**Product**
A hand-operated gate valve for ultra-high-vacuum systems. It is bolted between a chamber and a pump or load lock.

**Who needs it and why**
Laboratories and equipment builders need to vent one side while the other stays evacuated. There is often no power or compressed air at the spot.

**Volume**
500 a year.

**Must fit**
- Both ports: CF63 (ISO 3669), 8 bolts M8 on 92.2 mm, copper gaskets 82.4 x 63.6 x 2 mm
- Adjoining tubes: 60 mm bore, with nothing standing in it when open
- Face to face: 70 mm at most
- Reach from bore axis to the end of the hand drive: 250 mm at most, open or shut
- Elsewhere: inside the flanges' 114 mm width and between their faces
- Mass: 5 kg at most
- Any mounting position

**Vacuum and pressure**
- From 1e-10 mbar to atmosphere
- Helium leak under 5e-9 mbar l/s, through the body and across the shut gate
- 1 bar across the shut gate, from either side
- Opens against up to 10 mbar

**Heat**
- Bakeout at 200 °C open and 150 °C shut
- The hand drive may stay outside the heating jacket

**Use**
- At most 10 turns for full travel, and at most 2 N m by hand
- A hand pushing on with 2 N m at either end of travel does no harm
- Clockwise shuts
- Stays where it is left, and stays shut with nobody holding it
- The operator can see whether it is open or shut

**Life and service**
- 50,000 cycles between services
- Seals and moving parts can be renewed while the body stays bolted to the chamber
- Sealing faces are protected until installation

---

## What the gate has to bear

A seal on a 67.8 mm circle encloses 3,610 mm², so 1 bar loads the gate with about 360 N. I estimate 940 N to squeeze a rubber ring there (4.4 N per mm over 213 mm), still to be tested. Pressure from the seat side adds to that, so the gate's supports must hold 1,300 N.

A metal gate seal is out. A copper joint takes some 280 N/mm, which on this circle is 60 kN. The gate gets an FKM O-ring, and every permanent joint to the air is metal.

## Sliding without scrubbing the ring

A ring dragged over its seat for 70 mm in every cycle would wear and shed particles. The gate must travel clear and then move squarely onto the seat.

Balls running up ramps are one way. But 325 N on a 6 mm ball against flat stainless gives about 4.3 GPa of contact pressure, with no lubricant. I hang the gate from a wheeled carriage on four swing links instead. Their 4 mm pins see 325/(4 x 3) = 27 MPa in the link eyes.

The gate's nose meets a stop in line with the bore. The carriage runs on 4.3 mm, and the 7.3 mm links stand up from 41° to 4°, moving the gate 1.8 mm. The ring stands 0.98 mm proud, so it slides 0.8 mm clear of the wall, or 0.5 mm when the carriage drops by its wheels' 0.3 mm of play.

A tension spring holds the gate up and its nose on the stop. Its rate is 4 N/mm (70,000 x 1⁴/(8 x 5.5³ x 13)), which gives 11 N open and 30 N shut. On opening, 10 mbar and the gate's weight pull with about 5.5 N. That tries to drag the nose off the stop with at most 5.5 x tan 41° = 5 N, so the links lift the gate first.

## Seventy-four millimetres from a short stem

A screw pulling the carriage directly needs 74 mm of bellows stroke. At 30 mm of bellows for 18.2 mm of stroke, that is 122 mm of bellows beyond a bonnet that already ends at 135 mm: 257 mm, over the limit. It also needs 29 turns at 2.54 mm pitch. A lead fast enough for 10 turns would no longer lock itself.

So the stem pushes a pair of 65.5 mm upper links 20 mm from their pivot, and a 34 mm lower link drives the carriage. The stem moves 18.2 mm in 7.2 turns. At the shut end the links pass 8° beyond straight, which locks the gate. The actuator sits 24 mm off centre to suit this linkage, and stays within the flanges' width.

## Room between the faces

Two CF63 flanges of 17.5 mm leave 35 mm for the case. The room inside is 19.3 mm: gate plate 4.5, lift 1.8, carriage 12.5 and 0.5 of clearance. The wheels are dry 19 mm ball bearings, which press on the wall opposite the seat. They run outside the bore, with their middle 4.4 mm from the case's side, so they hardly bend the wall.

Milling this from solid means a slot 19 mm high and 158 mm deep. At 500 a year I prefer two laser-cut 3 mm walls, a flat bar bent to a U, turned port flanges and a milled body flange, all 304, vacuum brazed in one run. The walls are lapped, and one is the seat. Rebates in the walls and a ground side set the room's height within 0.08 mm, or 2% of the ring's cord.

The gate's face lands on the seat at 28% squeeze. Pin play and deflection should leave about 22%.

## Getting motion through the wall

A sliding rubber stem seal would carry gas in with every stroke. An edge-welded stainless bellows has no sliding seal. It must not twist, so a 3 mm cross pin on the stem runs in a slotted phosphor bronze bush with 0.04 mm of play. That allows about 0.1°.

The brass nut has a left-hand 1/2-10 Acme thread, so clockwise shuts. Its 4° lead angle locks itself when greased. A needle thrust bearing takes the load of shutting. A 6804 ball bearing centres the nut and takes the load of opening. Housing, bearing block and knob are turned 6061, black anodised. Brass, bronze and grease stay on the air side.

A disc on the stem lands in the nut when shut, and a shoulder meets it when open. Extra hand force is therefore caught between stem and nut and never reaches the links. The disc's screw sits 7 mm below the knob's top when shut and 11 mm above it when open, which shows the position. The knob's set screw is 12 mm long and ends 3.8 mm under the rim; a 16 mm one would stand 0.2 mm proud of it.

## A bonnet that releases everything

Linkage, carriage and gate hang from one bonnet and draw out through an 84.4 x 20.3 mm mouth. Twelve M5 screws at 5 N m give about 60 kN over a 212 mm knife ridge. The ridges bite 0.15 mm into each side of a 1 mm copper gasket until the plates meet. That is 283 N/mm against the 280 N/mm for copper, with the screws' friction guessed, so a trial must show whether 5 N m closes the plates or larger screws are needed. Two dowels place the bonnet. It also fits turned by half a turn, which moves the seat to the other port.

## Dry joints and the shop

Links are laser cut with reamed eyes. Pins, axles and stem are turned. Carriage, bonnet and anchor are milled. Stainless would gall on stainless in vacuum, so link pins, swing links and the gate's nose are silvered. Axle seats and the ring's groove are vented. Polyethylene caps, injection moulded with draft and a gripping bead, cover the ports. Bearings, O-ring, screws, dowels, shims and clips are bought. So is a hood for bakes, which lies in the box and isn't drawn in the model.

## Order of assembly

1. Braze the body; braze anchor and bellows tube to the bonnet.
2. Cut the body flange's joint face, then clean for vacuum.
3. Weld the bellows to stem and collar.
4. Build gate and carriage.
5. Pin the linkage, which squares the stem, then weld the collar to the tube. Press in bush and cross pin, and pin on the carriage.
6. Lay in the gasket, slide in the mechanism and close the bonnet.
7. Fit the housing loosely. Run the nut and its block onto the stem, then tighten the housing.
8. Fit stop disc and knob, leak test and cap.

## Check against the brief

- **CF63 ports:** met, with eight M8 on 92.2 mm and an 82.5 mm recess for the 82.4 mm gasket. Bolts must not reach more than 17.5 mm into the flange, because the case wall lies 0.4 mm behind it.
- **60 mm passage:** met. The bore is 63.5 mm and the open gate stands 0.5 mm outside it; pin play can use that up, but not the margin to 60 mm.
- **Face to face:** met, 61 mm.
- **Reach:** met, 214 mm shut and 225 mm open.
- **Outline elsewhere:** met, but for the hood during a bake. The bonnet is 111 x 50 mm and the knob 50.8 mm.
- **Mass:** met, about 4.4 kg; the port flanges are about 1.8 kg of it.
- **Any position:** met; rollers and spring hold carriage and gate, the spring with at least 11 N against the gate's weight of about 2 N.
- **1e-10 mbar and leak rate:** to be tested.
- **1 bar:** the wall sees about 90 MPa at its 1.95 mm rebated edge (0.5 x 0.1 x 83.4²/1.95²), and the gate's 4 mm pins about 91 MPa (325 N x 1.7 mm/6.05 mm³), which 304 bears. To be tested: the wall where each wheel adds its 325 N, and sealing with pressure from the seat side.
- **Opening at 10 mbar:** met by the sum above; a ring that sticks after a bake is to be tested.
- **Bakeout:** to be tested. The FKM ring sets the limit. The drive gets as hot: the housing's aluminium neck passes about 3 W/K (0.167 W/mm K x 232 mm²/13 mm) and the drive sheds only some 0.2 W/K, so it nears the bonnet's 200 °C. Common grease, bearings and thread lock would not bear that. The drive therefore has PFPE grease, steel-caged bearings stabilised for 200 °C and a thread lock for 200 °C, all costlier. During a bake a hood of glass cloth and 15 mm of glass wool covers the whole drive, not just its knob, so that nobody burns a hand on it. I estimate 65 °C on its outside (20 + 180 x 3.3/(3.3 + 10), from 3.3 W/m² K through the wool and 10 to the air), still to be tested. Like a heating jacket, it stands past the valve's outline, by about 10 mm at each face and 7 mm at one side (24 + 25.4 + 15 - 57), and comes off afterwards. The buyer has yet to be asked whether there is room for it. The knob's torque and the threads in the aluminium are to be tested after such a bake.
- **Turns:** met, 7.2.
- **Torque:** to be tested. I estimate 300 N on the stem, or 300 x 5.7 mm x 0.23 = 0.4 N m.
- **2 N m at the ends:** met. At most 1.5 kN presses on the nut's ledges, 53 MPa shut and about 63 MPa open. The disc's left-hand screw needs its thread lock, because the landing nut drags it in the loosening direction.
- **Holding and position:** met; the links rest 8° past straight, the 4° thread locks itself, and the disc's screw goes from 7 mm below the knob's top to 11 mm above it.
- **50,000 cycles:** to be tested, above all bellows and dry bearings.
- **Service in place and protected faces:** met; the housing comes off first, as it covers two bonnet screws and part of a third, and the bellows is renewed with its bonnet. Caps cover both ports.

**Weak spots**

- A jammed carriage is the worst. Near the open end, 2 N m puts 1.5 kN on the stem. The upper links bear it at about 120 MPa, but one side roller takes 740 x 36.5/23 = 1.2 kN. Its 4 mm pin would reach 560 MPa and bend. The user must stop at about 0.7 N m if the gate meets something there, and sooner near the shut end, where the straightening links multiply the push. Nobody can feel that limit, so this stays open: before release the push near the shut end must be worked out, and the knob given a torque limiter or the carriage stronger roller pins.
- Only 1 mm of carriage lies under each wheel axle; its stress under 325 N must be worked out before release.
- The lower link clears its bay by 1.4 mm, less when the carriage yaws; how much less must be worked out too.

design.py (build123d, millimetres) builds the pieces and their assembly, and ends with product, the parts list, where each made piece names the folder of its shop programs. Its other words: bodies: what moves as one, the first standing still; joins: how the copies of a body hold; joints: a tree, each at 0 in the pose drawn; stops: copies that meet at the end of a range; loops: pins that close a linkage; couples: gears, screws, belts and cables; followers: pushed along until they touch; springs: their two ends; order: each copy with the way it comes from, and how far; show: about six seconds of the product at work; stands: false if it is held, hung or bolted down; mounted: what a wall, door or bench holds; yearly: how many are made in a year; spec: the ratings, loads, sizes and flows of such a product; tolerances: datums, sizes and fits that matter, by piece. Part 1 of 2:

FILE: design.py
"""Manual UHV gate valve, 63.5 bore, CF63 flanges."""
from cmath import phase, rect
from math import acos, asin, cos, degrees, radians, sin, sqrt, tan

from build123d import *


EDGE, BREAK = 0.5, 0.3  # chamfers
PLAY, SNUG, BRAZE_GAP = 0.05, 0.01, 0.1  # running, tight and brazed fits
CLEAR, CORE = {3: 3.4, 4: 4.5, 5: 5.5}, {3: 2.5, 4: 3.3, 5: 4.2, 6: 5, 8: 6.8}  # drills for screws
CORNERS = [(i, j) for i in (-1, 1) for j in (-1, 1)]

# Port flange: CF63 (ISO 3669), face at z = 0; and its dust cap
BORE, CF_D, CF_T, CF_CIRCLE, CF_BOLTS, CF_BOLT, CF_SINK = 63.5, 113.5, 17.5, 92.2, 8, 8, 8.6  # tapped M8
RECESS_D, RECESS_DEPTH, KNIFE_D, KNIFE_DEPTH, KNIFE_ANGLE = 82.5, 1.2, 77.2, 0.65, 20
KNIFE_ROOT = 1.35  # the flank ends in a narrow flat at the wall, clear of the gasket, for the boring bar
LEAK_W, LEAK_DEPTH = 2, 1.5
PILOT_D, PILOT_DEPTH, STAND_OFF = 81, 0.6, 0.4  # a boss centres the flange in its wall, and keeps the braze from the threads
CAP_T, CAP_H, CAP_DRAFT, CAP_GRIP, CAP_LIP, CAP_DIMPLE, CAP_PIP = 1, 18, 0.3, 0.25, 0.4, 8, 2

# Case
SHEET, LAP, BEND_R, WALL_R = 3, 0.05, 3, 1
CASE_W, CASE_END, ROOM_H = 89.4, 42.9, 19.3
REBATE = 1  # round each wall: it sets the side's legs to the track's width
STOP_L, STOP_W, STOP_T = 24, 8, 2.5
STITCH_L, STITCH_LEG, STITCH_Y = 16, 2.5, 27
WALL = SHEET - LAP  # lapped inside: the lower wall is the gate's seat
CASE_H, SIDE_H, SIDE_Y = ROOM_H + 2 * WALL, ROOM_H + 2 * REBATE, (CASE_W - SHEET) / 2
PORT_Z = CASE_H / 2 + STAND_OFF + CF_T
MID = CAP_T + PORT_Z  # height of the valve's middle plane

# Body flange and bonnet: joint faces at z = 0
JOINT_X, SEAM_W, SEAM_DEPTH = 122.2, 1.2, 0.2  # the plates close metal to metal, inside a relieved rim
PLATE_L, PLATE_W, PLATE_T, PLATE_R = 111, 50, 12.7, 3
BOLT, BOLT_L, BOLT_PITCH, BOLT_ROW, BOLT_SINK = 5, 20, 25, 19.2, (9.5, 5.2)
BOLTS = [(i * BOLT_PITCH, j * BOLT_ROW) for j in (-1, 0, 1) for i in range(-2, 3) if j or abs(i) == 2]
DOWEL, DOWEL_L, DOWEL_PROUD, DOWELS = 5, 12, 4, [(-14, -20.7), (14, 20.7)]
SOCKET_L, SOCKET_W, SOCKET_DEPTH = CASE_W + BRAZE_GAP, CASE_H + BRAZE_GAP, 8.5
RELIEF_L, RELIEF_W, RELIEF_R = 9.5, 6.3, 2.7
SNIFF_W, SNIFF_DEPTH = 6, 0.6  # leak-check grooves
MOUTH_L, MOUTH_W, MOUTH_R = 84.4, 20.3, 2.7
RIDGE, CREST_W, WELL_OUT, WELL_DEPTH = 1.2, 0.1, 4.2, 0.8  # a 90 degree knife ridge and its well, measured from the mouth
GASKET_T, BITE = 1, 0.15  # 5 N m on the screws closes the plates
RIDGE_DEPTH = GASKET_T / 2 - BITE
RIDGE_H = WELL_DEPTH - RIDGE_DEPTH
RIDGE_IN, RIDGE_OUT = RIDGE - CREST_W / 2 - RIDGE_H, RIDGE + CREST_W / 2 + RIDGE_H
GASKET_OUT, SNIFF_END = WELL_OUT - 0.2, MOUTH_L / 2 + WELL_OUT + 0.7
CASE_TOP = JOINT_X - PLATE_T + SOCKET_DEPTH

# Actuator: heights above the bonnet's outer face
ACT_X, ACT_Y, ACT_D, ACT_H = JOINT_X + PLATE_T, 24, 50.8, 79
FOOT_D, FOOT_T, NECK_D, NECK_TOP, CONE_TOP, HOUSING_H, BLEND_R = 49, 5.7, 32, 18.5, 37, 58.5, 10
FOOT_BOLT, FOOT_BOLT_L, FOOT_TAP, FOOT_DRILL = 4, 10, 6.5, 8
FOOT_X, FOOT_Y, BLOCK_CIRCLE = 19, 9, 43
FOOT_BOLTS = [(i * FOOT_X, j * FOOT_Y) for i, j in CORNERS]
BLOCK_TOP, KNOB_H, KNOB_HOLE, KNOB_LIP, KNOB_EDGE, KNURLS, KNURL_DEPTH = 65, 12.7, 16, 1, 1.3, 128, 0.3
KNOB_Z, SET_SCREW, SET_SCREW_L, KNOB_TURN = ACT_H - KNOB_H, 6, 12, -17
SET_Z = ACT_H - KNOB_H / 2
BLOCK_BOLT, BLOCK_BOLT_L, BLOCK_SINK, BLOCK_TAP, BLOCK_DRILL = 3, 10, (6, 3.2), 8, 10
BLOCK_BOLTS = [(p.position.X, p.position.Y) for p in PolarLocations(BLOCK_CIRCLE / 2, 4, 45)]
CAVITY_D, CAVITY_Z, SPIGOT_Z, BLOCK_Z, BLOCK_HOLE, BLOCK_RELIEF = 38, 42, 55.5, 58, 21, 29
BOSS_D, BOSS_TOP, HOLLOW_D, HOLLOW_Z = 35, 67, 36, 68.7  # the block's boss stands in a hollow of the knob
NUT_D, NUT_BORE, NUT_FLAT, FLAT_W, NUT_TOP = 20, 15, 0.4, 6, ACT_H - KNOB_LIP
RADIAL_D, RADIAL_W, THRUST_D, THRUST_W = 32, 7, 35, 4  # bearings 6804 and AXK2035
RING_D, RING_T, RING_GROOVE, RING_Z = 19, 1.2, 1.3, BOSS_TOP + 0.05  # DIN 471
RADIAL_Z, THRUST_Z = BOSS_TOP - RADIAL_W, BLOCK_Z - THRUST_W
NUT_Z = THRUST_Z - 2.5
ACME_D, ACME_PITCH, ACME_RELIEF = 12.7, 2.54, (9.5, 4)  # 1/2-10 Acme 2C (ASME B1.5), left hand, PFPE greased: it centres on its crest, so side load can't wedge its flanks
SCREW_ROOT, NUT_ROOT, NUT_CORE, FLANK_PLAY = 9.6, 12.75, 10.5, 0.25  # its diameters, and the play on the pitch diameter
STEM_D, STEM_TOP, SHOULDER_Z, DISC_T, STEM_TAP, STEM_DRILL = 14, 67, 35, 1.5, 10, 13
KEY_D, KEY_L, KEY_Z, KEY_PLAY, GUIDE_PLAY = 3, 24, 31.2, 0.04, 0.1  # a cross pin in the bush's slot keeps the screw's torque off the bellows
DRIVE_STOP_D, DRIVE_STOP_T, STOP_SCREW_L = 14.5, 2, 10  # lands in the nut and takes the hand's force
BELLOWS_D, BELLOWS_BORE, BELLOWS_Z, BELLOWS_L = 23, 15, -6.5, 30
LIP_D, LIP_T = 21, 0.4  # weld lips for the bellows' ends
TUBE_D, TUBE_BORE, TUBE_SEAT, TUBE_TOP, NECK_BORE = 26, 24, 8.7, 25.7, 27  # the neck clears the tube's weld and centres on the bush
BUSH_D, BUSH_L, BUSH_TOP, SLOT_Z, BUSH_KNURL = 18, 4.2, 51, 29, 0.1  # the knurl is rolled but not drawn
COLLAR_Z = BELLOWS_Z + BELLOWS_L
COLLAR_TOP = COLLAR_Z + BUSH_L + BREAK
PASS_L, PASS_W, PASS_R, PASS_Y = 18, 17, 4, 21.5  # the fork's way through the bonnet

# Gate and carriage: heights above the middle plane, the gate's own above its face
PIN, LINK_PIN, EYE, SIDE_GAP, UPPER_T, UPPER_W = 4, 5, 9, 0.2, 4, 12
E_CLIPS = {PIN: (3.2, 7, 0.6), LINK_PIN: (4, 9, 0.7)}  # DIN 6799: groove, outside, thickness
PIN_HEAD, HEAD_T = 7, 1
GATE_D, GATE_T, GATE_H, GATE_PIN_H = 2 * (CASE_END - SHEET - STOP_T), 4.5, 11.5, 8.2
GATE_PIN_D, GATE_PIN_L, HOOK_W = 4.5, 39.8, 2
RIB_L, RIB_W, RIB_OUT, NOSE_L, NOSE_W = 32, 6, 16.8, 2.5, 12
SEAL_BORE, SEAL_CORD = 63.09, 3.53  # AS568-230
# The gate's face on the seat stops the squeeze at 28%; with the pins' play and the load's give, 22% is left.
GROOVE_D, GROOVE_W, GROOVE_DEPTH, DOVETAIL, LIP_R, FLOOR_R = 67.8, 2.75, 2.55, 55, 0.25, 0.5
VENT_D, VENT_R, VENT_Z = 1, 31.3, 2
SWING_L, SWING_W, SWING_X, LIFT, SWING_SHUT = 7.3, 7, 12, 1.8, radians(4)  # nearly upright when shut, so the linkage's play costs no squeeze
SWING_OPEN = acos(cos(SWING_SHUT) - LIFT / SWING_L)
GATE_Z = -ROOM_H / 2
GATE_PIN_Z = GATE_Z + GATE_PIN_H
LEAN, SWING_Z = SWING_L * sin(SWING_SHUT), GATE_PIN_Z + SWING_L * cos(SWING_SHUT)
CAR_X, CAR_Z = -0.8, GATE_Z + GATE_T + LIFT
CAR_L, CAR_W, CAR_T, CORNER_R, EAR_L, EAR_W, EAR_Z, STEP_L, STEP_Y = 66, 67.6, 12.5, 3.2, 32, 78, 1.7, 41, 26
WINDOW_L, WINDOW_W, WINDOW_X = 42, 40.4, -1.5
CAR_TOP = CAR_Z + CAR_T
WHEEL_BORE, WHEEL_D, WHEEL_W, WHEEL_X, AXLE_L, AXLE_SEAT = 5, 19, 6, 28, 9, 12.5  # the wheels are bearings 635
ROLLER_BORE, ROLLER_D, ROLLER_W, ROLLER_X, ROLLER_Y, ROLLER_PIN_L = 4, 13, 5, 11.5, 35, 4.8  # the side rollers are bearings 624
SHIM_T, AXLE_HEAD_T, HEAD_RIM = 0.5, 0.6, 1  # head and shim clamp the inner ring
HITCH_X, HITCH_D, HITCH_L = 25, 4.5, 7
WHEEL_Z = (ROOM_H - WHEEL_D) / 2
SPRING_D, SPRING_WIRE, SPRING_COILS, SPRING_FREE, SPRING_TENSION = 6.5, 1, 13, 23, 7  # hooked round the leading swing pin and the trailing gate pin
HOOKS = Vector(LEAN - SWING_X, 0, MID + SWING_Z), Vector(SWING_X, 0, MID + GATE_PIN_Z)
SPRING_WAY = (HOOKS[1] - HOOKS[0]).normalized()
SPRING_FROM, SPRING_TO = HOOKS[0] - SPRING_WAY * PIN / 2, HOOKS[1] + SPRING_WAY * PIN / 2  # its lengths count inside the hooks
SPRING_L = (SPRING_TO - SPRING_FROM).length
PIN_SEATS = [(-1, GATE_PIN_D - 2 * SNUG), (1, GATE_PIN_D + SNUG)]  # gate pins slip through the +y rib and are tight in the other
STACK = SHEET + 2 * (UPPER_T + SIDE_GAP)  # over three links, and over the stem's fork
PIN_GRIP, SWING_GRIP = STACK + SIDE_GAP, 2 * STEP_Y + SIDE_GAP
ANCHOR_W, ANCHOR_R, ANCHOR_DEPTH, FORK_L, FORK_SLOT = 16, 2.2, 2, 7, 5.5  # the anchor's oblong foot squares it in the bonnet


# Linkage: places in the middle plane, written x + yj
def elbow(a, reach_a, b, reach_b):
    """Where two links from a and b meet."""
    span = abs(b - a)
    return a + rect(reach_a, phase(b - a) - acos((reach_a**2 + span**2 - reach_b**2) / (2 * reach_a * span)))


def stem_pins(knee):
    """The stem link's two pins for a place of the knee."""
    arm = PIVOT + (knee - PIVOT) * ARM_L / UPPER_L
    return arm, complex(arm.real + sqrt(STEM_LINK_L**2 - (arm.imag - ACT_Y) ** 2), ACT_Y)


PIVOT, UPPER_L, ARM_L, STEM_LINK_L = 116.5 + 36.5j, 65.5, 20, 18.5
TRAVEL, PAST_CENTRE = 74, radians(8)  # the carriage's way, and the knee's angle when the drive stop lands
HITCH = complex(CAR_X + HITCH_X)
LOWER_L = sqrt(abs(PIVOT - HITCH) ** 2 - (UPPER_L * sin(PAST_CENTRE)) ** 2) - UPPER_L * cos(PAST_CENTRE)
KNEE, KNEE_OPEN = elbow(PIVOT, UPPER_L, HITCH, LOWER_L), elbow(HITCH + TRAVEL, LOWER_L, PIVOT, UPPER_L)
(ARM, FORK), (_, FORK_OPEN) = stem_pins(KNEE), stem_pins(KNEE_OPEN)
OVERRUN = (HITCH - PIVOT).real + sqrt((UPPER_L + LOWER_L) ** 2 - (HITCH - PIVOT).imag ** 2)  # of the carriage, as the links pass centre
SWING_LEAST = asin((LEAN - OVERRUN) / SWING_L)
STROKE = (FORK_OPEN - FORK).real
OPEN = 360 * STROKE / ACME_PITCH  # degrees at the knob
FORK_Z, DISC_Z, ANCHOR_L = FORK.real - ACT_X, BELLOWS_Z - DISC_T, JOINT_X + WELL_DEPTH - PIVOT.real


# Outlines and half sections. A third number rounds that corner, or chamfers it if negative.
def rounded(length, width, r, x=0, y=0):
    return [(x + i * length / 2, y + j * width / 2, r) for i, j in ((1, -1), (1, 1), (-1, 1), (-1, -1))]


def four_ways(quarter):
    half = quarter + [(-x, y, *r) for x, y, *r in quarter[::-1]]
    return half + [(-x, -y, *r) for x, y, *r in half]


def seal_line(out):
    return rounded(MOUTH_L + 2 * out, MOUTH_W + 2 * out, MOUTH_R + out)


def section(*steps):
    """A turned half section from (diameter, height, corner)."""
    return [(d / 2, *rest) for d, *rest in steps]


def sleeve(bore, d, low, high, edge=0):
    return section((bore, low, -edge), (d, low, -edge), (d, high, -edge), (bore, high, -edge))


def clip_groove(d, z):
    """Diameter, start and end of the clip's groove, on a pin of d."""
    return E_CLIPS[d][0], z, z + E_CLIPS[d][2] + 2 * PLAY


def clipped_end(d, z):
    """The end of a pin that runs in eyes of d."""
    groove, low, high = clip_groove(d, z)
    return section((d - PLAY, low), (groove, low), (groove, high), (d - PLAY, high), (d - PLAY, high + HEAD_T, -BREAK), (0, high + HEAD_T))


def both_ends(half):
    return [(r, -z, *edge) for r, z, *edge in half[::-1]] + half


def axle(d, width, length):
    """A headed pin for a bearing of that bore and width."""
    head, top = d + 2 * HEAD_RIM, SHIM_T + width
    return section((0, -length), (d, -length, -BREAK), (d, top), (head, top), (head, top + AXLE_HEAD_T), (0, top + AXLE_HEAD_T))


WALL_OUTLINE = [(CASE_TOP, -CASE_W / 2), (CASE_TOP, CASE_W / 2), (-CASE_END, CASE_W / 2, BEND_R + SHEET), (-CASE_END, -CASE_W / 2, BEND_R + SHEET)]
TRACK_Y, TRACK_END = CASE_W / 2 - SHEET - PLAY / 2, CASE_END - SHEET - PLAY / 2
TRACK = [(CASE_TOP, -TRACK_Y, 0), (CASE_TOP, TRACK_Y, 0), (-TRACK_END, TRACK_Y, BEND_R + EDGE), (-TRACK_END, -TRACK_Y, BEND_R + EDGE)]
STOP_OUTLINE = rounded(STOP_L, STOP_W, 1)
PLATE_OUTLINE = rounded(PLATE_L, PLATE_W, PLATE_R)
JOINT_FACE = rounded(PLATE_L - 2 * SEAM_W, PLATE_W - 2 * SEAM_W, PLATE_R - SEAM_W)
SOCKET = four_ways([(SOCKET_L / 2, SOCKET_W / 2 + RELIEF_W, RELIEF_R), (SOCKET_L / 2 - RELIEF_L, SOCKET_W / 2)])
CAR_OUTLINE = four_ways([(CAR_L / 2, CAR_W / 2, EDGE), (EAR_L / 2, CAR_W / 2, CORNER_R), (EAR_L / 2, EAR_W / 2, 1.5)])
WINDOW = rounded(WINDOW_L, WINDOW_W, CORNER_R, WINDOW_X)
EAR_STEPS = [rounded(STEP_L, 18, CORNER_R, 0, j * (STEP_Y + 9)) for j in (-1, 1)]
LINK_BAY = rounded(24, 37, CORNER_R, 29, -6)  # under the carriage, where the lower link swings
BAY_ROOF = SHEET / 2 + SIDE_GAP
ROLLERS = [(i * ROLLER_X, j * ROLLER_Y) for i, j in CORNERS]
SWING_HOLES = [LEAN - CAR_X + i * SWING_X for i in (-1, 1)]
AXLE_VENT_D, AXLE_VENTS = WHEEL_BORE + EDGE, [(i * WHEEL_X, j * (CAR_W / 2 - AXLE_SEAT)) for i, j in CORNERS]
GATE_HOLES = [(i * SWING_X, GATE_PIN_H, j, seat) for i in (-1, 1) for j, seat in PIN_SEATS]  # x, z, side, diameter
ANCHOR_FOOT = rounded(EYE, ANCHOR_W, ANCHOR_R)
ANCHOR_SEAT = rounded(EYE + PLAY, ANCHOR_W + PLAY, ANCHOR_R, PIVOT.imag)
PASSAGE = rounded(PASS_L, PASS_W, PASS_R, PASS_Y)

PILOT_Z = -CF_T - STAND_OFF - PILOT_DEPTH
FLANK_D = KNIFE_D + 2 * (KNIFE_ROOT - KNIFE_DEPTH) / tan(radians(KNIFE_ANGLE))
KNIFE = section((RECESS_D, -KNIFE_ROOT, 0.2), (FLANK_D, -KNIFE_ROOT), (KNIFE_D, -KNIFE_DEPTH), (KNIFE_D - 0.4, -RECESS_DEPTH, 0.4))
CF_SECTION = (section((BORE, PILOT_Z), (PILOT_D, PILOT_Z, -0.1), (PILOT_D, -CF_T), (CF_D, -CF_T, -EDGE), (CF_D, 0, -EDGE), (RECESS_D, 0))
              + KNIFE + section((BORE, -RECESS_DEPTH, -BREAK)))
CAP_IN = CF_D + 0.3
CAP_OUT = CAP_IN + 2 * CAP_T
CAP_SECTION = section((0, 0), (CAP_PIP, 0), (CAP_PIP, 0.2), (CAP_DIMPLE - 1, 0.2), (CAP_DIMPLE, 0), (CAP_OUT, 0, 1), (CAP_OUT + 2 * CAP_DRAFT, CAP_H - 1.5),
                      (CAP_OUT + 2 * (CAP_DRAFT + CAP_LIP), CAP_H), (CAP_IN + 2 * (CAP_DRAFT + CAP_LIP), CAP_H),
                      *[(CF_D - 2 * CAP_GRIP, CAP_H - z, 1) for z in (2.5, 3.5)], (CAP_IN + CAP_DRAFT, CAP_H - 5, 2), (CAP_IN, CAP_T, 0.6), (0, CAP_T))
HOUSING_SECTION = section((NECK_BORE, 0, -EDGE), (FOOT_D, 0, -BREAK), (FOOT_D, FOOT_T, -BREAK), (NECK_D, FOOT_T, 1), (NECK_D, NECK_TOP, BLEND_R),
                          (ACT_D, CONE_TOP, BLEND_R), (ACT_D, HOUSING_H, -BREAK), (CAVITY_D, HOUSING_H, -EDGE), (CAVITY_D, CAVITY_Z, 1), (NECK_BORE, CAVITY_Z))
BLOCK_SECTION = section((BLOCK_HOLE, BLOCK_Z), (THRUST_D + EDGE, BLOCK_Z), (THRUST_D + EDGE, SPIGOT_Z), (CAVITY_D - PLAY, SPIGOT_Z, -BREAK),
                        (CAVITY_D - PLAY, HOUSING_H), (ACT_D, HOUSING_H, -BREAK), (ACT_D, BLOCK_TOP, -BREAK), (BOSS_D, BLOCK_TOP), (BOSS_D, BOSS_TOP, -BREAK),
                        (RADIAL_D - SNUG, BOSS_TOP, -EDGE), (RADIAL_D - SNUG, RADIAL_Z), (BLOCK_RELIEF, RADIAL_Z),
                        (BLOCK_RELIEF, RADIAL_Z - EDGE), (BLOCK_HOLE, RADIAL_Z - EDGE))
KNOB_SECTION = section((HOLLOW_D, KNOB_Z), (ACT_D, KNOB_Z, -EDGE), (ACT_D, ACT_H, -KNOB_EDGE), (KNOB_HOLE, ACT_H), (KNOB_HOLE, NUT_TOP), (NUT_D, NUT_TOP),
                       (NUT_D, HOLLOW_Z, -BREAK), (HOLLOW_D, HOLLOW_Z))
NUT_SECTION = section((NUT_BORE, NUT_Z, -EDGE), (THRUST_D - 1, NUT_Z, -BREAK), (THRUST_D - 1, THRUST_Z, -BREAK), (NUT_D - SNUG, THRUST_Z),
                      (NUT_D - SNUG, RING_Z), (RING_D, RING_Z), (RING_D, RING_Z + RING_GROOVE), (NUT_D - PLAY, RING_Z + RING_GROOVE),
                      (NUT_D - PLAY, NUT_TOP, -EDGE), (NUT_BORE, NUT_TOP, -BREAK), (NUT_BORE, STEM_TOP), (ACME_D, STEM_TOP),
                      (ACME_D, SHOULDER_Z + STROKE), (NUT_BORE, SHOULDER_Z + STROKE))
STEM_SECTION = section((0, FORK_Z - EYE / 2), (STACK, FORK_Z - EYE / 2), (STACK, DISC_Z, 1), (LIP_D, DISC_Z),
                       (LIP_D, BELLOWS_Z - LIP_T), (BELLOWS_D, BELLOWS_Z - LIP_T), (BELLOWS_D, BELLOWS_Z),
                       (STEM_D - GUIDE_PLAY, BELLOWS_Z, 0.4), (STEM_D - GUIDE_PLAY, SHOULDER_Z), (ACME_RELIEF[0], SHOULDER_Z),
                       (ACME_RELIEF[0], SHOULDER_Z + ACME_RELIEF[1]), (ACME_D, SHOULDER_Z + ACME_RELIEF[1]), (ACME_D, STEM_TOP, -1.5), (0, STEM_TOP))
COLLAR_SECTION = section((BUSH_D, COLLAR_Z), (BELLOWS_D, COLLAR_Z), (BELLOWS_D, COLLAR_Z + LIP_T), (LIP_D, COLLAR_Z + LIP_T),
                         (LIP_D, COLLAR_Z + DISC_T), (TUBE_BORE - PLAY, COLLAR_Z + DISC_T, -0.2),  # so short a spigot melts into the weld
                         (TUBE_BORE - PLAY, TUBE_TOP), (TUBE_D - BRAZE_GAP, TUBE_TOP), (TUBE_D - BRAZE_GAP, COLLAR_TOP), (BUSH_D, COLLAR_TOP, -BREAK))
TUBE_SECTION = sleeve(TUBE_BORE, TUBE_D - BRAZE_GAP, -TUBE_SEAT, TUBE_TOP, 0.2)
BUSH_SECTION = section((STEM_D, COLLAR_TOP - BUSH_L, -BREAK), (BUSH_D + PLAY, COLLAR_TOP - BUSH_L, -BREAK), (BUSH_D + PLAY, COLLAR_TOP),
                       (NECK_BORE - GUIDE_PLAY, COLLAR_TOP, -BREAK), (NECK_BORE - GUIDE_PLAY, BUSH_TOP, -EDGE), (STEM_D, BUSH_TOP, -BREAK))
DRIVE_STOP_SECTION = sleeve(CLEAR[BOLT], DRIVE_STOP_D, STEM_TOP, STEM_TOP + DRIVE_STOP_T, 0.2)
GATE_SECTION = section((0, 0), (GATE_D, 0, -BREAK), (GATE_D, GATE_H), (0, GATE_H))
FLOOR_W = GROOVE_W + 2 * GROOVE_DEPTH / tan(radians(DOVETAIL))
GROOVE_SECTION = section((GROOVE_D + FLOOR_W, -EDGE), (GROOVE_D + FLOOR_W, 0), (GROOVE_D + GROOVE_W, 0, LIP_R), (GROOVE_D + FLOOR_W, GROOVE_DEPTH, FLOOR_R),
                         (GROOVE_D - FLOOR_W, GROOVE_DEPTH, FLOOR_R), (GROOVE_D - GROOVE_W, 0, LIP_R), (GROOVE_D - FLOOR_W, 0), (GROOVE_D - FLOOR_W, -EDGE))
AXLE_SECTION, ROLLER_PIN_SECTION = axle(WHEEL_BORE, WHEEL_W, AXLE_L), axle(ROLLER_BORE, ROLLER_W, ROLLER_PIN_L)
LINK_PIN_SECTION = section((0, -HEAD_T), (PIN_HEAD, -HEAD_T), (PIN_HEAD, 0), (LINK_PIN - PLAY, 0)) + clipped_end(LINK_PIN, PIN_GRIP)
SWING_PIN_SECTION = both_ends(clipped_end(PIN, SWING_GRIP / 2))
HITCH_SECTION = section((0, -BAY_ROOF - HEAD_T), (PIN_HEAD, -BAY_ROOF - HEAD_T), (PIN_HEAD, -BAY_ROOF), (LINK_PIN - PLAY, -BAY_ROOF),
                        (LINK_PIN - PLAY, BAY_ROOF), (HITCH_D, BAY_ROOF), (HITCH_D, BAY_ROOF + HITCH_L, -BREAK), (0, BAY_ROOF + HITCH_L))
GATE_PIN_SECTION = both_ends(section((PIN, HOOK_W / 2), (GATE_PIN_D, HOOK_W / 2), (GATE_PIN_D, RIB_OUT - EDGE), (PIN - PLAY, RIB_OUT),
                                     (PIN - PLAY, GATE_PIN_L / 2, -0.2), (0, GATE_PIN_L / 2)))


def outline(corners):
    with BuildSketch() as sketch:
        with BuildLine():
            Polyline([c[:2] for c in corners], close=True)
        make_face()
        for x, y, size in (c for c in corners if any(c[2:])):
            corner = sketch.vertices().sort_by_distance((x, y, 0))[0]
            (fillet if size > 0 else chamfer)(corner, abs(size))
    return sketch.sketch


def turned(half_section):
    with BuildPart() as piece:
        with BuildSketch(Plane.XZ):
            add(outline(half_section))
        revolve(axis=Axis.Z)
    return piece.part


def slab(corners, low, high):
    with BuildPart() as piece:
        with BuildSketch(Plane.XY.offset(low)):
            add(outline(corners))
        extrude(amount=high - low, dir=(0, 0, 1))
    return piece.part


def ridge():
    """The bonnet's knife ridge, crest down."""
    with BuildPart() as knife:
        for foot, side, mode in ((RIDGE_OUT, 1, Mode.ADD), (RIDGE_IN, -1, Mode.SUBTRACT)):
            for out, z in ((foot, WELL_DEPTH), (RIDGE + side * CREST_W / 2, RIDGE_DEPTH)):
                with BuildSketch(Plane.XY.offset(z)):
                    add(outline(seal_line(out)))
            loft(ruled=True, mode=mode)
    return knife.part


def seal_recess():
    """What is cut from a joint face: the gasket's recess round the ridge, the rim, and the leak-check grooves."""
    with BuildPart() as recess:
        add(slab(PLATE_OUTLINE, 0, SEAM_DEPTH))
        add(slab(JOINT_FACE, 0, SEAM_DEPTH), mode=Mode.SUBTRACT)
        add(slab(seal_line(WELL_OUT), 0, WELL_DEPTH))
        add(ridge(), mode=Mode.SUBTRACT)
        with BuildSketch(), GridLocations(PLATE_L, 0, 2, 1):
            SlotCenterToCenter(PLATE_L - 2 * SNIFF_END, SNIFF_W)
        extrude(amount=SNIFF_DEPTH)
    return recess.part


def make_port_flange():
    with BuildPart() as flange:
        add(turned(CF_SECTION))
        with PolarLocations(CF_CIRCLE / 2, CF_BOLTS, 180 / CF_BOLTS):
            CounterSinkHole(CF_BOLT / 2, CF_SINK / 2, counter_sink_angle=90)
        with BuildSketch(Plane.XZ.offset(RECESS_D / 2 - 0.1), Plane.XZ.offset(-CF_D / 2)):  # leak-check grooves
            SlotOverall(2 * LEAK_DEPTH, LEAK_W, rotation=90)
        extrude(amount=(CF_D - RECESS_D) / 2 + 0.1, mode=Mode.SUBTRACT)
        with Locations((0, 0, LEAK_W / 2 - LEAK_DEPTH)), GridLocations(0, RECESS_D, 1, 2):
            Sphere(LEAK_W / 2 - 0.01, mode=Mode.SUBTRACT)
    return flange.part


def make_case_wall():
    with BuildPart() as wall:
        add(slab(WALL_OUTLINE, REBATE, WALL))
        fillet(wall.edges().group_by(Axis.Z)[-1].sort_by(Axis.X)[:-1], WALL_R)
        add(slab(TRACK, 0, REBATE))
        with Locations((0, 0, WALL)):
            CounterBoreHole(BORE / 2, (PILOT_D + BRAZE_GAP) / 2, PILOT_DEPTH)
        chamfer(wall.faces().sort_by(Axis.Z)[0].inner_wires()[0].edges(), BREAK)
    return wall.part


def make_case_side():
    x, y = -CASE_END, CASE_W / 2
    leg = [(x + SHEET, y - SHEET, BEND_R), (CASE_TOP, y - SHEET), (CASE_TOP, y), (x, y, BEND_R + SHEET)]
    return slab(leg + [(x, -y, *r) for x, y, *r in leg[::-1]], -SIDE_H / 2, SIDE_H / 2)


def make_gate_stop():
    return slab(STOP_OUTLINE, 0, STOP_T)


def make_body_flange():
    with BuildPart() as flange:
        add(slab(PLATE_OUTLINE, -PLATE_T, 0))
        add(slab(seal_line(0), -PLATE_T, 0), mode=Mode.SUBTRACT)
        add(slab(SOCKET, -PLATE_T, SOCKET_DEPTH - PLATE_T), mode=Mode.SUBTRACT)
        add(seal_recess(), rotation=(180, 0, 0), mode=Mode.SUBTRACT)
        with Locations(*BOLTS):
            Hole(BOLT / 2)
        with Locations(*DOWELS):
            Hole((DOWEL - SNUG) / 2)
        with Locations(Plane(origin=(0, 0, -PLATE_T), x_dir=(1, 0, 0), z_dir=(0, 0, -1))), Locations(*BOLTS):
            CounterSinkHole(BOLT / 2, BOLT / 2 + EDGE, counter_sink_angle=90)
    return flange.part


def make_bonnet():
    with BuildPart() as bonnet:
        add(slab(PLATE_OUTLINE, 0, PLATE_T))
        add(seal_recess(), mode=Mode.SUBTRACT)
        add(slab(PASSAGE, 0, PLATE_T), mode=Mode.SUBTRACT)
        add(slab(ANCHOR_SEAT, 0, WELL_DEPTH + ANCHOR_DEPTH), mode=Mode.SUBTRACT)
        with Locations((0, 0, PLATE_T)):
            with Locations(*BOLTS):
                CounterBoreHole(CLEAR[BOLT] / 2, BOLT_SINK[0] / 2, BOLT_SINK[1])
            with Locations(*DOWELS):
                Hole(DOWEL / 2 + PLAY)
        with Locations((ACT_Y, 0, PLATE_T)):
            Hole(TUBE_D / 2, TUBE_SEAT)
            with Locations(*FOOT_BOLTS):
                Hole(FOOT_BOLT / 2, FOOT_TAP)
                Hole(CORE[FOOT_BOLT] / 2, FOOT_DRILL)
    return bonnet.part


def gasket_blank():
    with BuildPart() as blank:
        add(slab(seal_line(GASKET_OUT), -GASKET_T / 2, GASKET_T / 2))
        add(slab(seal_line(0), -GASKET_T, GASKET_T), mode=Mode.SUBTRACT)
    return blank.part


def make_bonnet_gasket():  # with the grooves that the ridges press into it
    with BuildPart() as gasket:
        add(gasket_blank())
        for turn in (0, 180):
            add(ridge(), rotation=(turn, 0, 0), mode=Mode.SUBTRACT)
    return gasket.part


def make_housing():
    with BuildPart() as housing:
        add(turned(HOUSING_SECTION))
        with Locations(*FOOT_BOLTS):
            Hole(CLEAR[FOOT_BOLT] / 2, FOOT_T)
        with Locations((0, 0, HOUSING_H)), Locations(*BLOCK_BOLTS):
            Hole(BLOCK_BOLT / 2, BLOCK_TAP)
            Hole(CORE[BLOCK_BOLT] / 2, BLOCK_DRILL)
    return housing.part


def make_bearing_block():
    with BuildPart() as block:
        add(turned(BLOCK_SECTION))
        with Locations((0, 0, BLOCK_TOP)), Locations(*BLOCK_BOLTS):
            CounterBoreHole(CLEAR[BLOCK_BOLT] / 2, BLOCK_SINK[0] / 2, BLOCK_SINK[1])
    return block.part


def make_knob():
    with BuildPart() as knob:
        add(turned(KNOB_SECTION))
        with BuildSketch(Plane.XY.offset(KNOB_Z)), PolarLocations(ACT_D / 2, KNURLS, 180 / KNURLS):
            RegularPolygon(KNURL_DEPTH, 4)
        extrude(amount=KNOB_H, mode=Mode.SUBTRACT)
        with BuildSketch(Plane.YZ), Locations((0, SET_Z)):
            Circle(SET_SCREW / 2)
        extrude(amount=ACT_D, mode=Mode.SUBTRACT)
    return knob.part


def make_drive_nut():
    with BuildPart() as nut:
        add(turned(NUT_SECTION))
        with Locations((NUT_D / 2, 0, SET_Z)):
            Box(2 * NUT_FLAT, NUT_D, FLAT_W, mode=Mode.SUBTRACT)  # flat for the set screw
    return nut.part


def make_stem():
    with BuildPart() as stem:
        add(turned(STEM_SECTION))
        with BuildSketch(Plane.XZ), Locations((0, FORK_Z)):
            with Locations((0, 3)), GridLocations(EYE + 6, 0, 2, 1):
                SlotOverall(2 * FORK_L, 6, rotation=90)
            Rectangle(STACK, 2 * FORK_L)
            with Locations((0, FORK_L)):
                SlotCenterToCenter(2 * FORK_L, EYE, rotation=90, mode=Mode.SUBTRACT)
            Circle(LINK_PIN / 2)
        extrude(amount=STACK, both=True, mode=Mode.SUBTRACT)
        with Locations(Plane.YZ), Locations((0, KEY_Z)):
            Hole((KEY_D - SNUG) / 2)
        with Locations((0, 0, FORK_Z)):
            Box(2 * STACK, SHEET + SIDE_GAP, 2 * FORK_SLOT, mode=Mode.SUBTRACT)
        with Locations((0, 0, STEM_TOP)):
            Hole(BOLT / 2, STEM_TAP)
            Hole(CORE[BOLT] / 2, STEM_DRILL)
    return stem.part


def make_anchor():
    with BuildPart() as anchor:
        with BuildSketch(Plane.XZ):
            Rectangle(EYE, ANCHOR_L + EYE / 2, align=(Align.CENTER, Align.MAX))
            with Locations((0, -ANCHOR_L)):
                Circle(LINK_PIN / 2, mode=Mode.SUBTRACT)
        extrude(amount=SHEET / 2, both=True)
        add(slab(ANCHOR_FOOT, 0, ANCHOR_DEPTH))
    return anchor.part


def link(length, eye=LINK_PIN, width=EYE):
    with BuildPart() as bar:
        with BuildSketch(), Locations((length / 2, 0)):
            SlotCenterToCenter(length, width)
        extrude(amount=SHEET / 2, both=True)
        with Locations((0, 0), (length, 0)):
            Hole(eye / 2)
    return bar.part


def make_upper_link():  # widest where the stem link pushes, to bear the hand's torque on a blocked gate
    edge = [(UPPER_L, EYE / 2), (ARM_L + EYE, UPPER_W / 2), (ARM_L - EYE / 2, UPPER_W / 2), (0, EYE / 2)]
    with BuildPart() as bar:
        with BuildSketch():
            add(outline(edge + [(x, -y) for x, y in edge[::-1]]))
            with Locations((0, 0), (UPPER_L, 0)):
                Circle(EYE / 2)
        extrude(amount=UPPER_T / 2, both=True)
        with Locations((0, 0), (ARM_L, 0), (UPPER_L, 0)):
            Hole(LINK_PIN / 2)
    return bar.part


def make_stem_link():
    return link(STEM_LINK_L)


def make_lower_link():
    return link(LOWER_L)


def make_swing_link():
    return link(SWING_L, PIN, SWING_W)


def make_gate():
    with BuildPart() as gate:
        add(turned(GATE_SECTION))
        add(turned(GROOVE_SECTION), mode=Mode.SUBTRACT)
        with GridLocations(0, 2 * VENT_R, 1, 2):  # vents into both corners of the groove, behind its lips
            Hole(VENT_D / 2, VENT_Z)
        with Locations(Plane.XZ.offset(GATE_D / 2), Plane.XZ.offset(-GATE_D / 2)), Locations((0, VENT_Z)):
            Hole(VENT_D / 2, 1.5 * VENT_D)
        with BuildSketch(Plane.XY.offset(GATE_T)):  # the back keeps two ribs, and a nose in line with their pins
            Circle(GATE_D)
            with GridLocations(0, 2 * RIB_OUT - RIB_W, 1, 2):
                Rectangle(RIB_L, RIB_W, mode=Mode.SUBTRACT)
            with Locations((-GATE_D / 2, 0)):
                Rectangle(2 * NOSE_L, NOSE_W, mode=Mode.SUBTRACT)
        extrude(amount=GATE_H, mode=Mode.SUBTRACT)
        for x, z, side, d in GATE_HOLES:
            with Locations(Plane((x, side * RIB_OUT, z), z_dir=(0, side, 0))):
                Hole(d / 2, RIB_OUT)
    return gate.part


def make_carriage():
    with BuildPart() as carriage:
        add(slab(CAR_OUTLINE, CAR_Z, CAR_TOP))
        add(slab(WINDOW, CAR_Z, CAR_TOP), mode=Mode.SUBTRACT)
        add(slab(LINK_BAY, CAR_Z, BAY_ROOF), mode=Mode.SUBTRACT)
        for step in EAR_STEPS:
            add(slab(step, EAR_Z, CAR_TOP), mode=Mode.SUBTRACT)
        with Locations((HITCH_X, 0)):
            Hole(HITCH_D / 2 - SNUG)
        with Locations(*ROLLERS):
            Hole(ROLLER_BORE / 2 - SNUG)
        with Locations(Plane.XZ), Locations(*[(x, SWING_Z) for x in SWING_HOLES]):
            Hole(PIN / 2)
        with Locations(*[Plane((i * WHEEL_X, j * CAR_W / 2, WHEEL_Z), z_dir=(0, j, 0)) for i, j in CORNERS]):
            Hole(WHEEL_BORE / 2 - SNUG, AXLE_SEAT)
        with Locations(*AXLE_VENTS):
            Hole(AXLE_VENT_D / 2)
    return carriage.part


def make_dust_cap():
    return turned(CAP_SECTION)


def make_bellows_tube():
    return turned(TUBE_SECTION)


def make_bellows_collar():
    return turned(COLLAR_SECTION)


def make_bellows():
    return turned(sleeve(BELLOWS_BORE, BELLOWS_D, 0, BELLOWS_L))


def make_guide_bush():
    with BuildPart() as bush:
        add(turned(BUSH_SECTION))
        with Locations((0, 0, BUSH_TOP)):
            Box(NECK_BORE, KEY_D + KEY_PLAY, 2 * (BUSH_TOP - SLOT_Z), mode=Mode.SUBTRACT)
    return bush.part


def make_hitch_pin():
    return turned(HITCH_SECTION)


def make_drive_stop():
    return turned(DRIVE_STOP_SECTION)


def make_axle():
    return turned(AXLE_SECTION)


def make_roller_pin():
    return turned(ROLLER_PIN_SECTION)


def make_link_pin():
    return turned(LINK_PIN_SECTION)


def make_swing_pin():
    return turned(SWING_PIN_SECTION)


def make_gate_pin():
    return turned(GATE_PIN_SECTION)


def make_gate_spring():
    return turned(sleeve(SPRING_D - 2 * SPRING_WIRE, SPRING_D, 0, SPRING_L))


# Bought parts
def ring(bore, d, width, edge=0):
    return turned(sleeve(bore, d, 0, width, edge))


def dowel(d, length):
    return turned(section((0, 0), (d, 0, -d / 10), (d, length, -d / 10), (0, length)))


def socket_screw(d, length, head="cap"):
    cap_d, cap_key = {3: (5.5, 2.5), 4: (7, 3), 5: (8.5, 4), 6: (10, 5)}[d]
    key, top = {"cap": (cap_key, [(d, 0), (cap_d, 0), (cap_d, d, -d / 12), (0, d)]),
                "button": (0.6 * d, [(d, 0), (1.9 * d, 0), (1.9 * d, 0.4), (1.4 * d, 0.55 * d, 3), (0, 0.55 * d)]),
                "none": (d / 2, [(d, 0, -BREAK), (0, 0)])}[head]
    with BuildPart() as screw:
        add(turned(section((0, -length), (d, -length, -d / 10), *top)))
        with BuildSketch(Plane.XY.offset(top[-1][1])):
            RegularPolygon(key / 2, 6, major_radius=False)
        extrude(amount=-0.55 * d, mode=Mode.SUBTRACT)
    return screw.part


def clip(groove_d, d, thickness, gap):
    with BuildPart() as part:
        add(ring(groove_d, d, thickness))
        with Locations((d / 2, 0)):
            Box(d, gap, 4 * thickness, mode=Mode.SUBTRACT)
    return part.part


def stitch():
    """A fillet weld's bead along y, in the corner between the faces x = 0 and z = 0."""
    with BuildPart() as bead:
        Cylinder(STITCH_LEG, STITCH_L, rotation=(90, 0, 0))
        fillet(bead.edges().filter_by(GeomType.CIRCLE), STITCH_LEG - EDGE)
        Box(STITCH_L, STITCH_L, STITCH_L, align=(Align.MAX, Align.CENTER, Align.MIN), mode=Mode.INTERSECT)
    return bead.part


def at(place, z=0, toward=None):
    """A place of the linkage, with x pointing toward another."""
    return Location((place.real, place.imag, MID + z), 0 if toward is None else degrees(phase(toward - place)))


def across(x, y=0):
    return Pos(x, y, MID) * Plane.YZ.location


ACT, CAR, OVER = across(ACT_X, ACT_Y), Pos(CAR_X, 0, MID), Rot(180, 0, 0)
KNOB = ACT * Rot(0, 0, KNOB_TURN)
SIDES = [Pos(0, 0, MID) * OVER, Pos(0, 0, MID)]
WHEELS = [CAR * Pos(i * WHEEL_X, j * CAR_W / 2, WHEEL_Z) * Rot(-90 * j, 0, 0) * Pos(Z=SHIM_T) for i, j in CORNERS]
GUIDES = [CAR * Pos(*p, EAR_Z + SHIM_T) for p in ROLLERS]
SWINGS = [Pos(i * SWING_X, j * (RIB_OUT + SIDE_GAP + SHEET / 2), MID + GATE_PIN_Z) * Rot(90, 0, 90 - degrees(SWING_SHUT)) for i, j in CORNERS]
PINS = [at(p, -PIN_GRIP / 2, p + way) for p, way in ((PIVOT, 1), (FORK, 1), (ARM, 1j), (KNEE, 1j))]
SWING_PINS = [CAR * Pos(x, 0, SWING_Z) * Rot(90, 0, -90) for x in SWING_HOLES]

if __name__ == "__main__":
    wall, port, cap, upper, swing_link = make_case_wall(), make_port_flange(), make_dust_cap(), make_upper_link(), make_swing_link()
    bolt, foot_bolt, block_bolt = socket_screw(BOLT, BOLT_L), socket_screw(FOOT_BOLT, FOOT_BOLT_L), socket_screw(BLOCK_BOLT, BLOCK_BOLT_L)
    assembly = Compound(children=[
        *[s * Pos(Z=ROOM_H / 2) * wall for s in SIDES],  # Case wall
        Pos(Z=MID) * make_case_side(),  # Case side-1
        *[s * Pos(Z=PORT_Z) * port for s in SIDES],  # Port flange
        *[s * Pos(Z=MID) * OVER * cap for s in SIDES],  # Dust cap
        *[s * Pos(JOINT_X - PLATE_T, j * STITCH_Y, CASE_H / 2) * stitch() for s in SIDES for j in (-1, 1)],  # Stitch weld
        across(SHEET - CASE_END) * make_gate_stop(),  # Gate stop-1
        across(JOINT_X) * make_body_flange(),  # Body flange-1
        across(JOINT_X) * make_bonnet_gasket(),  # Bonnet gasket-1
        across(JOINT_X) * make_bonnet(),  # Bonnet-1
        *[across(ACT_X - BOLT_SINK[1]) * Pos(*p) * bolt for p in BOLTS],  # Bonnet screw
        *[across(JOINT_X + DOWEL_PROUD - DOWEL_L) * Pos(*p) * dowel(DOWEL, DOWEL_L) for p in DOWELS],  # Bonnet dowel
        across(JOINT_X + WELL_DEPTH, PIVOT.imag) * make_anchor(),  # Anchor-1
        ACT * make_bellows_tube(),  # Bellows tube-1
        ACT * make_bellows_collar(),  # Bellows collar-1
        ACT * Pos(Z=BELLOWS_Z) * make_bellows(),  # Bellows-1
        ACT * make_guide_bush(),  # Guide bush-1
        ACT * make_stem(),  # Stem-1
        ACT * Pos(-KEY_L / 2, 0, KEY_Z) * Rot(0, 90, 0) * dowel(KEY_D, KEY_L),  # Key pin-1
        ACT * make_drive_stop(),  # Drive stop-1
        ACT * Pos(Z=STEM_TOP + DRIVE_STOP_T) * socket_screw(BOLT, STOP_SCREW_L, "button"),  # Stop screw-1
        ACT * make_housing(),  # Housing-1
        *[ACT * Pos(*p, FOOT_T) * foot_bolt for p in FOOT_BOLTS],  # Housing screw
        ACT * make_bearing_block(),  # Bearing block-1
        *[ACT * Pos(*p, BLOCK_TOP - BLOCK_SINK[1]) * block_bolt for p in BLOCK_BOLTS],  # Block screw
        ACT * Pos(Z=THRUST_Z) * ring(NUT_D + 0.1, THRUST_D, THRUST_W - 1, 0.2),  # Thrust cage-1
        ACT * Pos(Z=BLOCK_Z - 1) * ring(NUT_D + 0.1, THRUST_D, 1),  # Thrust race-1
        ACT * Pos(Z=RADIAL_Z) * ring(NUT_D, 23.8, RADIAL_W),  # Radial bearing inner-1
        ACT * Pos(Z=RADIAL_Z) * ring(24.3, RADIAL_D, RADIAL_W, BREAK),  # Radial bearing outer-1
        KNOB * Pos(Z=RING_Z) * clip(RING_D, 23.6, RING_T, 2),  # Retaining ring-1
        KNOB * make_drive_nut(),  # Drive nut-1
        KNOB * make_knob(),  # Knob-1
        KNOB * Pos(NUT_D / 2 - NUT_FLAT + SET_SCREW_L, 0, SET_Z) * Rot(0, 90, 0) * socket_screw(SET_SCREW, SET_SCREW_L, "none"),  # Set screw-1
        *[at(PIVOT, j * (STACK - UPPER_T) / 2, KNEE) * upper for j in (-1, 1)],  # Upper link
        at(FORK, 0, ARM) * make_stem_link(),  # Stem link-1
        at(KNEE, 0, HITCH) * make_lower_link(),  # Lower link-1
        *[p * make_link_pin() for p in PINS],  # Link pin
        *[p * Pos(Z=PIN_GRIP + PLAY) * clip(*E_CLIPS[LINK_PIN], 3.3) for p in PINS],  # Pin clip
        at(HITCH) * make_hitch_pin(),  # Hitch pin-1
        CAR * make_carriage(),  # Carriage-1
        *[p * ring(WHEEL_BORE, 10, WHEEL_W, BREAK) for p in WHEELS],  # Dry bearing inner
        *[p * ring(10.1, WHEEL_D, WHEEL_W, BREAK) for p in WHEELS],  # Dry bearing outer
        *[p * Pos(Z=-SHIM_T) * ring(WHEEL_BORE + 0.1, 8, SHIM_T) for p in WHEELS],  # Shim
        *[p * Pos(Z=-SHIM_T) * make_axle() for p in WHEELS],  # Axle
        *[p * ring(ROLLER_BORE, 7, ROLLER_W, 0.2) for p in GUIDES],  # Side bearing inner
        *[p * ring(7.1, ROLLER_D, ROLLER_W, 0.2) for p in GUIDES],  # Side bearing outer
        *[p * Pos(Z=-SHIM_T) * ring(ROLLER_BORE + 0.1, 6, SHIM_T) for p in GUIDES],  # Side shim

        *[p * Pos(Z=-SHIM_T) * make_roller_pin() for p in GUIDES],  # Roller pin
        *[p * make_swing_pin() for p in SWING_PINS],  # Swing pin
        *[p * Rot(X=turn) * Pos(Z=SWING_GRIP / 2 + PLAY) * clip(*E_CLIPS[PIN], 2.7) for p in SWING_PINS for turn in (0, 180)],  # Swing clip
        *[p * swing_link for p in SWINGS],  # Swing link
        Pos(Z=MID + GATE_Z) * make_gate(),  # Gate-1
        *[Pos(i * SWING_X, 0, MID + GATE_PIN_Z) * Rot(90, 0, 0) * make_gate_pin() for i in (-1, 1)],  # Gate pin
        Pos(Z=MID + GATE_Z + GROOVE_DEPTH - SEAL_CORD / 2) * Torus(GROOVE_D / 2, SEAL_CORD / 2),  # Gate O-ring-1
        Plane(SPRING_FROM, z_dir=SPRING_WAY).location * make_gate_spring(),  # Gate spring-1
    ])


def made(name, material="stainless steel 304", finish="stainless steel", **more):
    return {name: {"folder": name.lower().replace(" ", "_"), "material": material, "finish": finish, **more}}


def bought(name, size, material="stainless steel 304", finish="stainless steel", **more):
    return {name: {"bought": size, "material": material, "finish": finish, **more}}


def copies(name, count):
    return [f"{name}-{n + 1}" for n in range(count)]


def put(names, way, travel):
    return {"put": [names] if isinstance(names, str) else names, "from": list(way), "travel": travel}


def group(name, first, *steps):
    return {"group": name, "steps": [{"put": [first]}, *steps]}


def hinge(name, on, place, **more):
    return {"name": name, "type": "hinge", "on": on, "moves": name, "at": list(place.position), "axis": list(place.z_axis.direction), **more}


def slide(name, way, length, **more):
    return {"name": name, "type": "slide", "on": "body", "moves": name, "at": [0, 0, MID], "axis": list(way), "range": [0, length], **more}


def loop(a, b, place):
    return {"between": [a, b], "at": list(place.position), "axis": list(place.z_axis.direction)}


def acme(male, low):
    return [{"male": male, "d": ACME_D, "pitch": ACME_PITCH, "from": [0, 0, low], "to": [0, 0, STEM_TOP]}]


X, Y, Z = Vector(1, 0, 0), Vector(0, 1, 0), Vector(0, 0, 1)
BLACK = ("aluminium 6061-T6", "black anodised")
WHEEL = (f"open ball bearing 635, {WHEEL_BORE} x {WHEEL_D} x {WHEEL_W}, dry", "stainless steel 440C")
ROLLER = (f"open ball bearing 624, {ROLLER_BORE} x {ROLLER_D} x {ROLLER_W}, dry", "stainless steel 440C")
NUT_BEARING = (f"open ball bearing 6804, {NUT_D} x {RADIAL_D} x {RADIAL_W}, steel cage, stabilised for 200 C, PFPE grease", "bearing steel 100Cr6")
THRUST_BEARING = ("needle thrust bearing AXK2035 with two AS2035 races, steel cage, stabilised for 200 C, PFPE grease", "bearing steel 100Cr6")
product = {
    "name": "Manual UHV gate valve CF63",
    "yearly": 500,
    "pieces": {
        **made("Case wall"), **made("Case side"), **made("Gate stop"), **made("Port flange"), **made("Body flange"), **made("Bonnet"),
        **made("Anchor"), **made("Bellows tube"), **made("Bellows collar"), **made("Drive stop"),
        **made("Upper link"), **made("Stem link"), **made("Lower link"), **made("Carriage"), **made("Axle"), **made("Roller pin"),
        **made("Swing link", finish="silver"), **made("Link pin", finish="silver"), **made("Hitch pin", finish="silver"),
        **made("Swing pin", finish="silver"), **made("Gate pin", finish="silver"),
        **made("Gate"),  # its nose is silvered
        **made("Gate spring"),
        **made("Bellows", "stainless steel 17-4PH"),
        **made("Stem", threads=acme(True, SHOULDER_Z + ACME_RELIEF[1])),
        **made("Drive nut", "brass C360", "brass", threads=acme(False, SHOULDER_Z + STROKE)),
        **made("Bonnet gasket", "copper OFHC", "copper", set=True), **made("Guide bush", "phosphor bronze", "bronze"),
        **made("Housing", *BLACK), **made("Bearing block", *BLACK), **made("Knob", *BLACK),
        **made("Dust cap", "LDPE", "translucent white plastic", flexible=True),
        **bought("Bonnet screw", f"ISO4762 M{BOLT}x{BOLT_L}"), **bought("Housing screw", f"ISO4762 M{FOOT_BOLT}x{FOOT_BOLT_L}"),
        **bought("Block screw", f"ISO4762 M{BLOCK_BOLT}x{BLOCK_BOLT_L}"),
        **bought("Stop screw", f"left-hand button head screw M{BOLT}x{STOP_SCREW_L} LH, thread lock for 200 C",
                 threads=[{"male": True, "d": BOLT, "pitch": 0.8, "from": [0, 0, 0], "to": [0, 0, -STOP_SCREW_L]}]),
        **bought("Set screw", f"ISO4026 M{SET_SCREW}x{SET_SCREW_L}"),  # thread lock for 200 C, and 1.5 N m at most on the nut's wall
        **bought("Bonnet dowel", f"ISO2338 {DOWEL}x{DOWEL_L}"), **bought("Key pin", f"ISO2338 {KEY_D}x{KEY_L}"),
        **bought("Shim", "inner ring shim 5 x 8 x 0.5"), **bought("Side shim", "inner ring shim 4 x 6 x 0.5"),
        **bought("Stitch weld", "TIG filler wire ER308L"),
        **bought("Pin clip", f"DIN6799 {E_CLIPS[LINK_PIN][0]}", "stainless spring steel 301", flexible=True),
        **bought("Swing clip", f"DIN6799 {E_CLIPS[PIN][0]}", "stainless spring steel 301", flexible=True),
        **bought("Retaining ring", "circlip DIN 471 20 x 1.2", "stainless spring steel 301", flexible=True),
        **bought("Dry bearing inner", *WHEEL), **bought("Dry bearing outer", *WHEEL),
        **bought("Side bearing inner", *ROLLER), **bought("Side bearing outer", *ROLLER),
        **bought("Radial bearing inner", *NUT_BEARING), **bought("Radial bearing outer", *NUT_BEARING),
        **bought("Thrust cage", *THRUST_BEARING),  # with the nut's race
        **bought("Thrust race", *THRUST_BEARING),
        **bought("Gate O-ring", f"ORING {SEAL_BORE}x{SEAL_CORD}", "rubber FKM", "black rubber"),
    },
    "bodies": {  # link and swing pins turn freely in all their eyes
        "body": ["Case wall-1"],
        "knob": ["Knob-1", "Set screw-1", "Drive nut-1", "Retaining ring-1", "Radial bearing inner-1", "Thrust cage-1"],
        "stem": ["Stem-1", "Key pin-1", "Drive stop-1", "Stop screw-1", "Link pin-2", "Pin clip-2"],
        "upper links": copies("Upper link", 2) + copies("Link pin", 4)[2:] + copies("Pin clip", 4)[2:],
        "stem link": ["Stem link-1"],
        "lower link": ["Lower link-1"],
        "carriage": ["Carriage-1", "Hitch pin-1", *copies("Swing pin", 2), *copies("Swing clip", 4),
                     *[c for name in ("Axle", "Shim", "Dry bearing inner", "Roller pin", "Side shim", "Side bearing inner") for c in copies(name, 4)]],
        "gate": ["Gate-1", "Gate O-ring-1", *copies("Gate pin", 2)],
        **{f"swing {n}": [f"Swing link-{n}"] for n in range(1, 5)},
        **{f"wheel {n}": [f"Dry bearing outer-{n}"] for n in range(1, 5)},
        **{f"roller {n}": [f"Side bearing outer-{n}"] for n in range(1, 5)},
        "lower cap": ["Dust cap-1"],
        "upper cap": ["Dust cap-2"],
    },
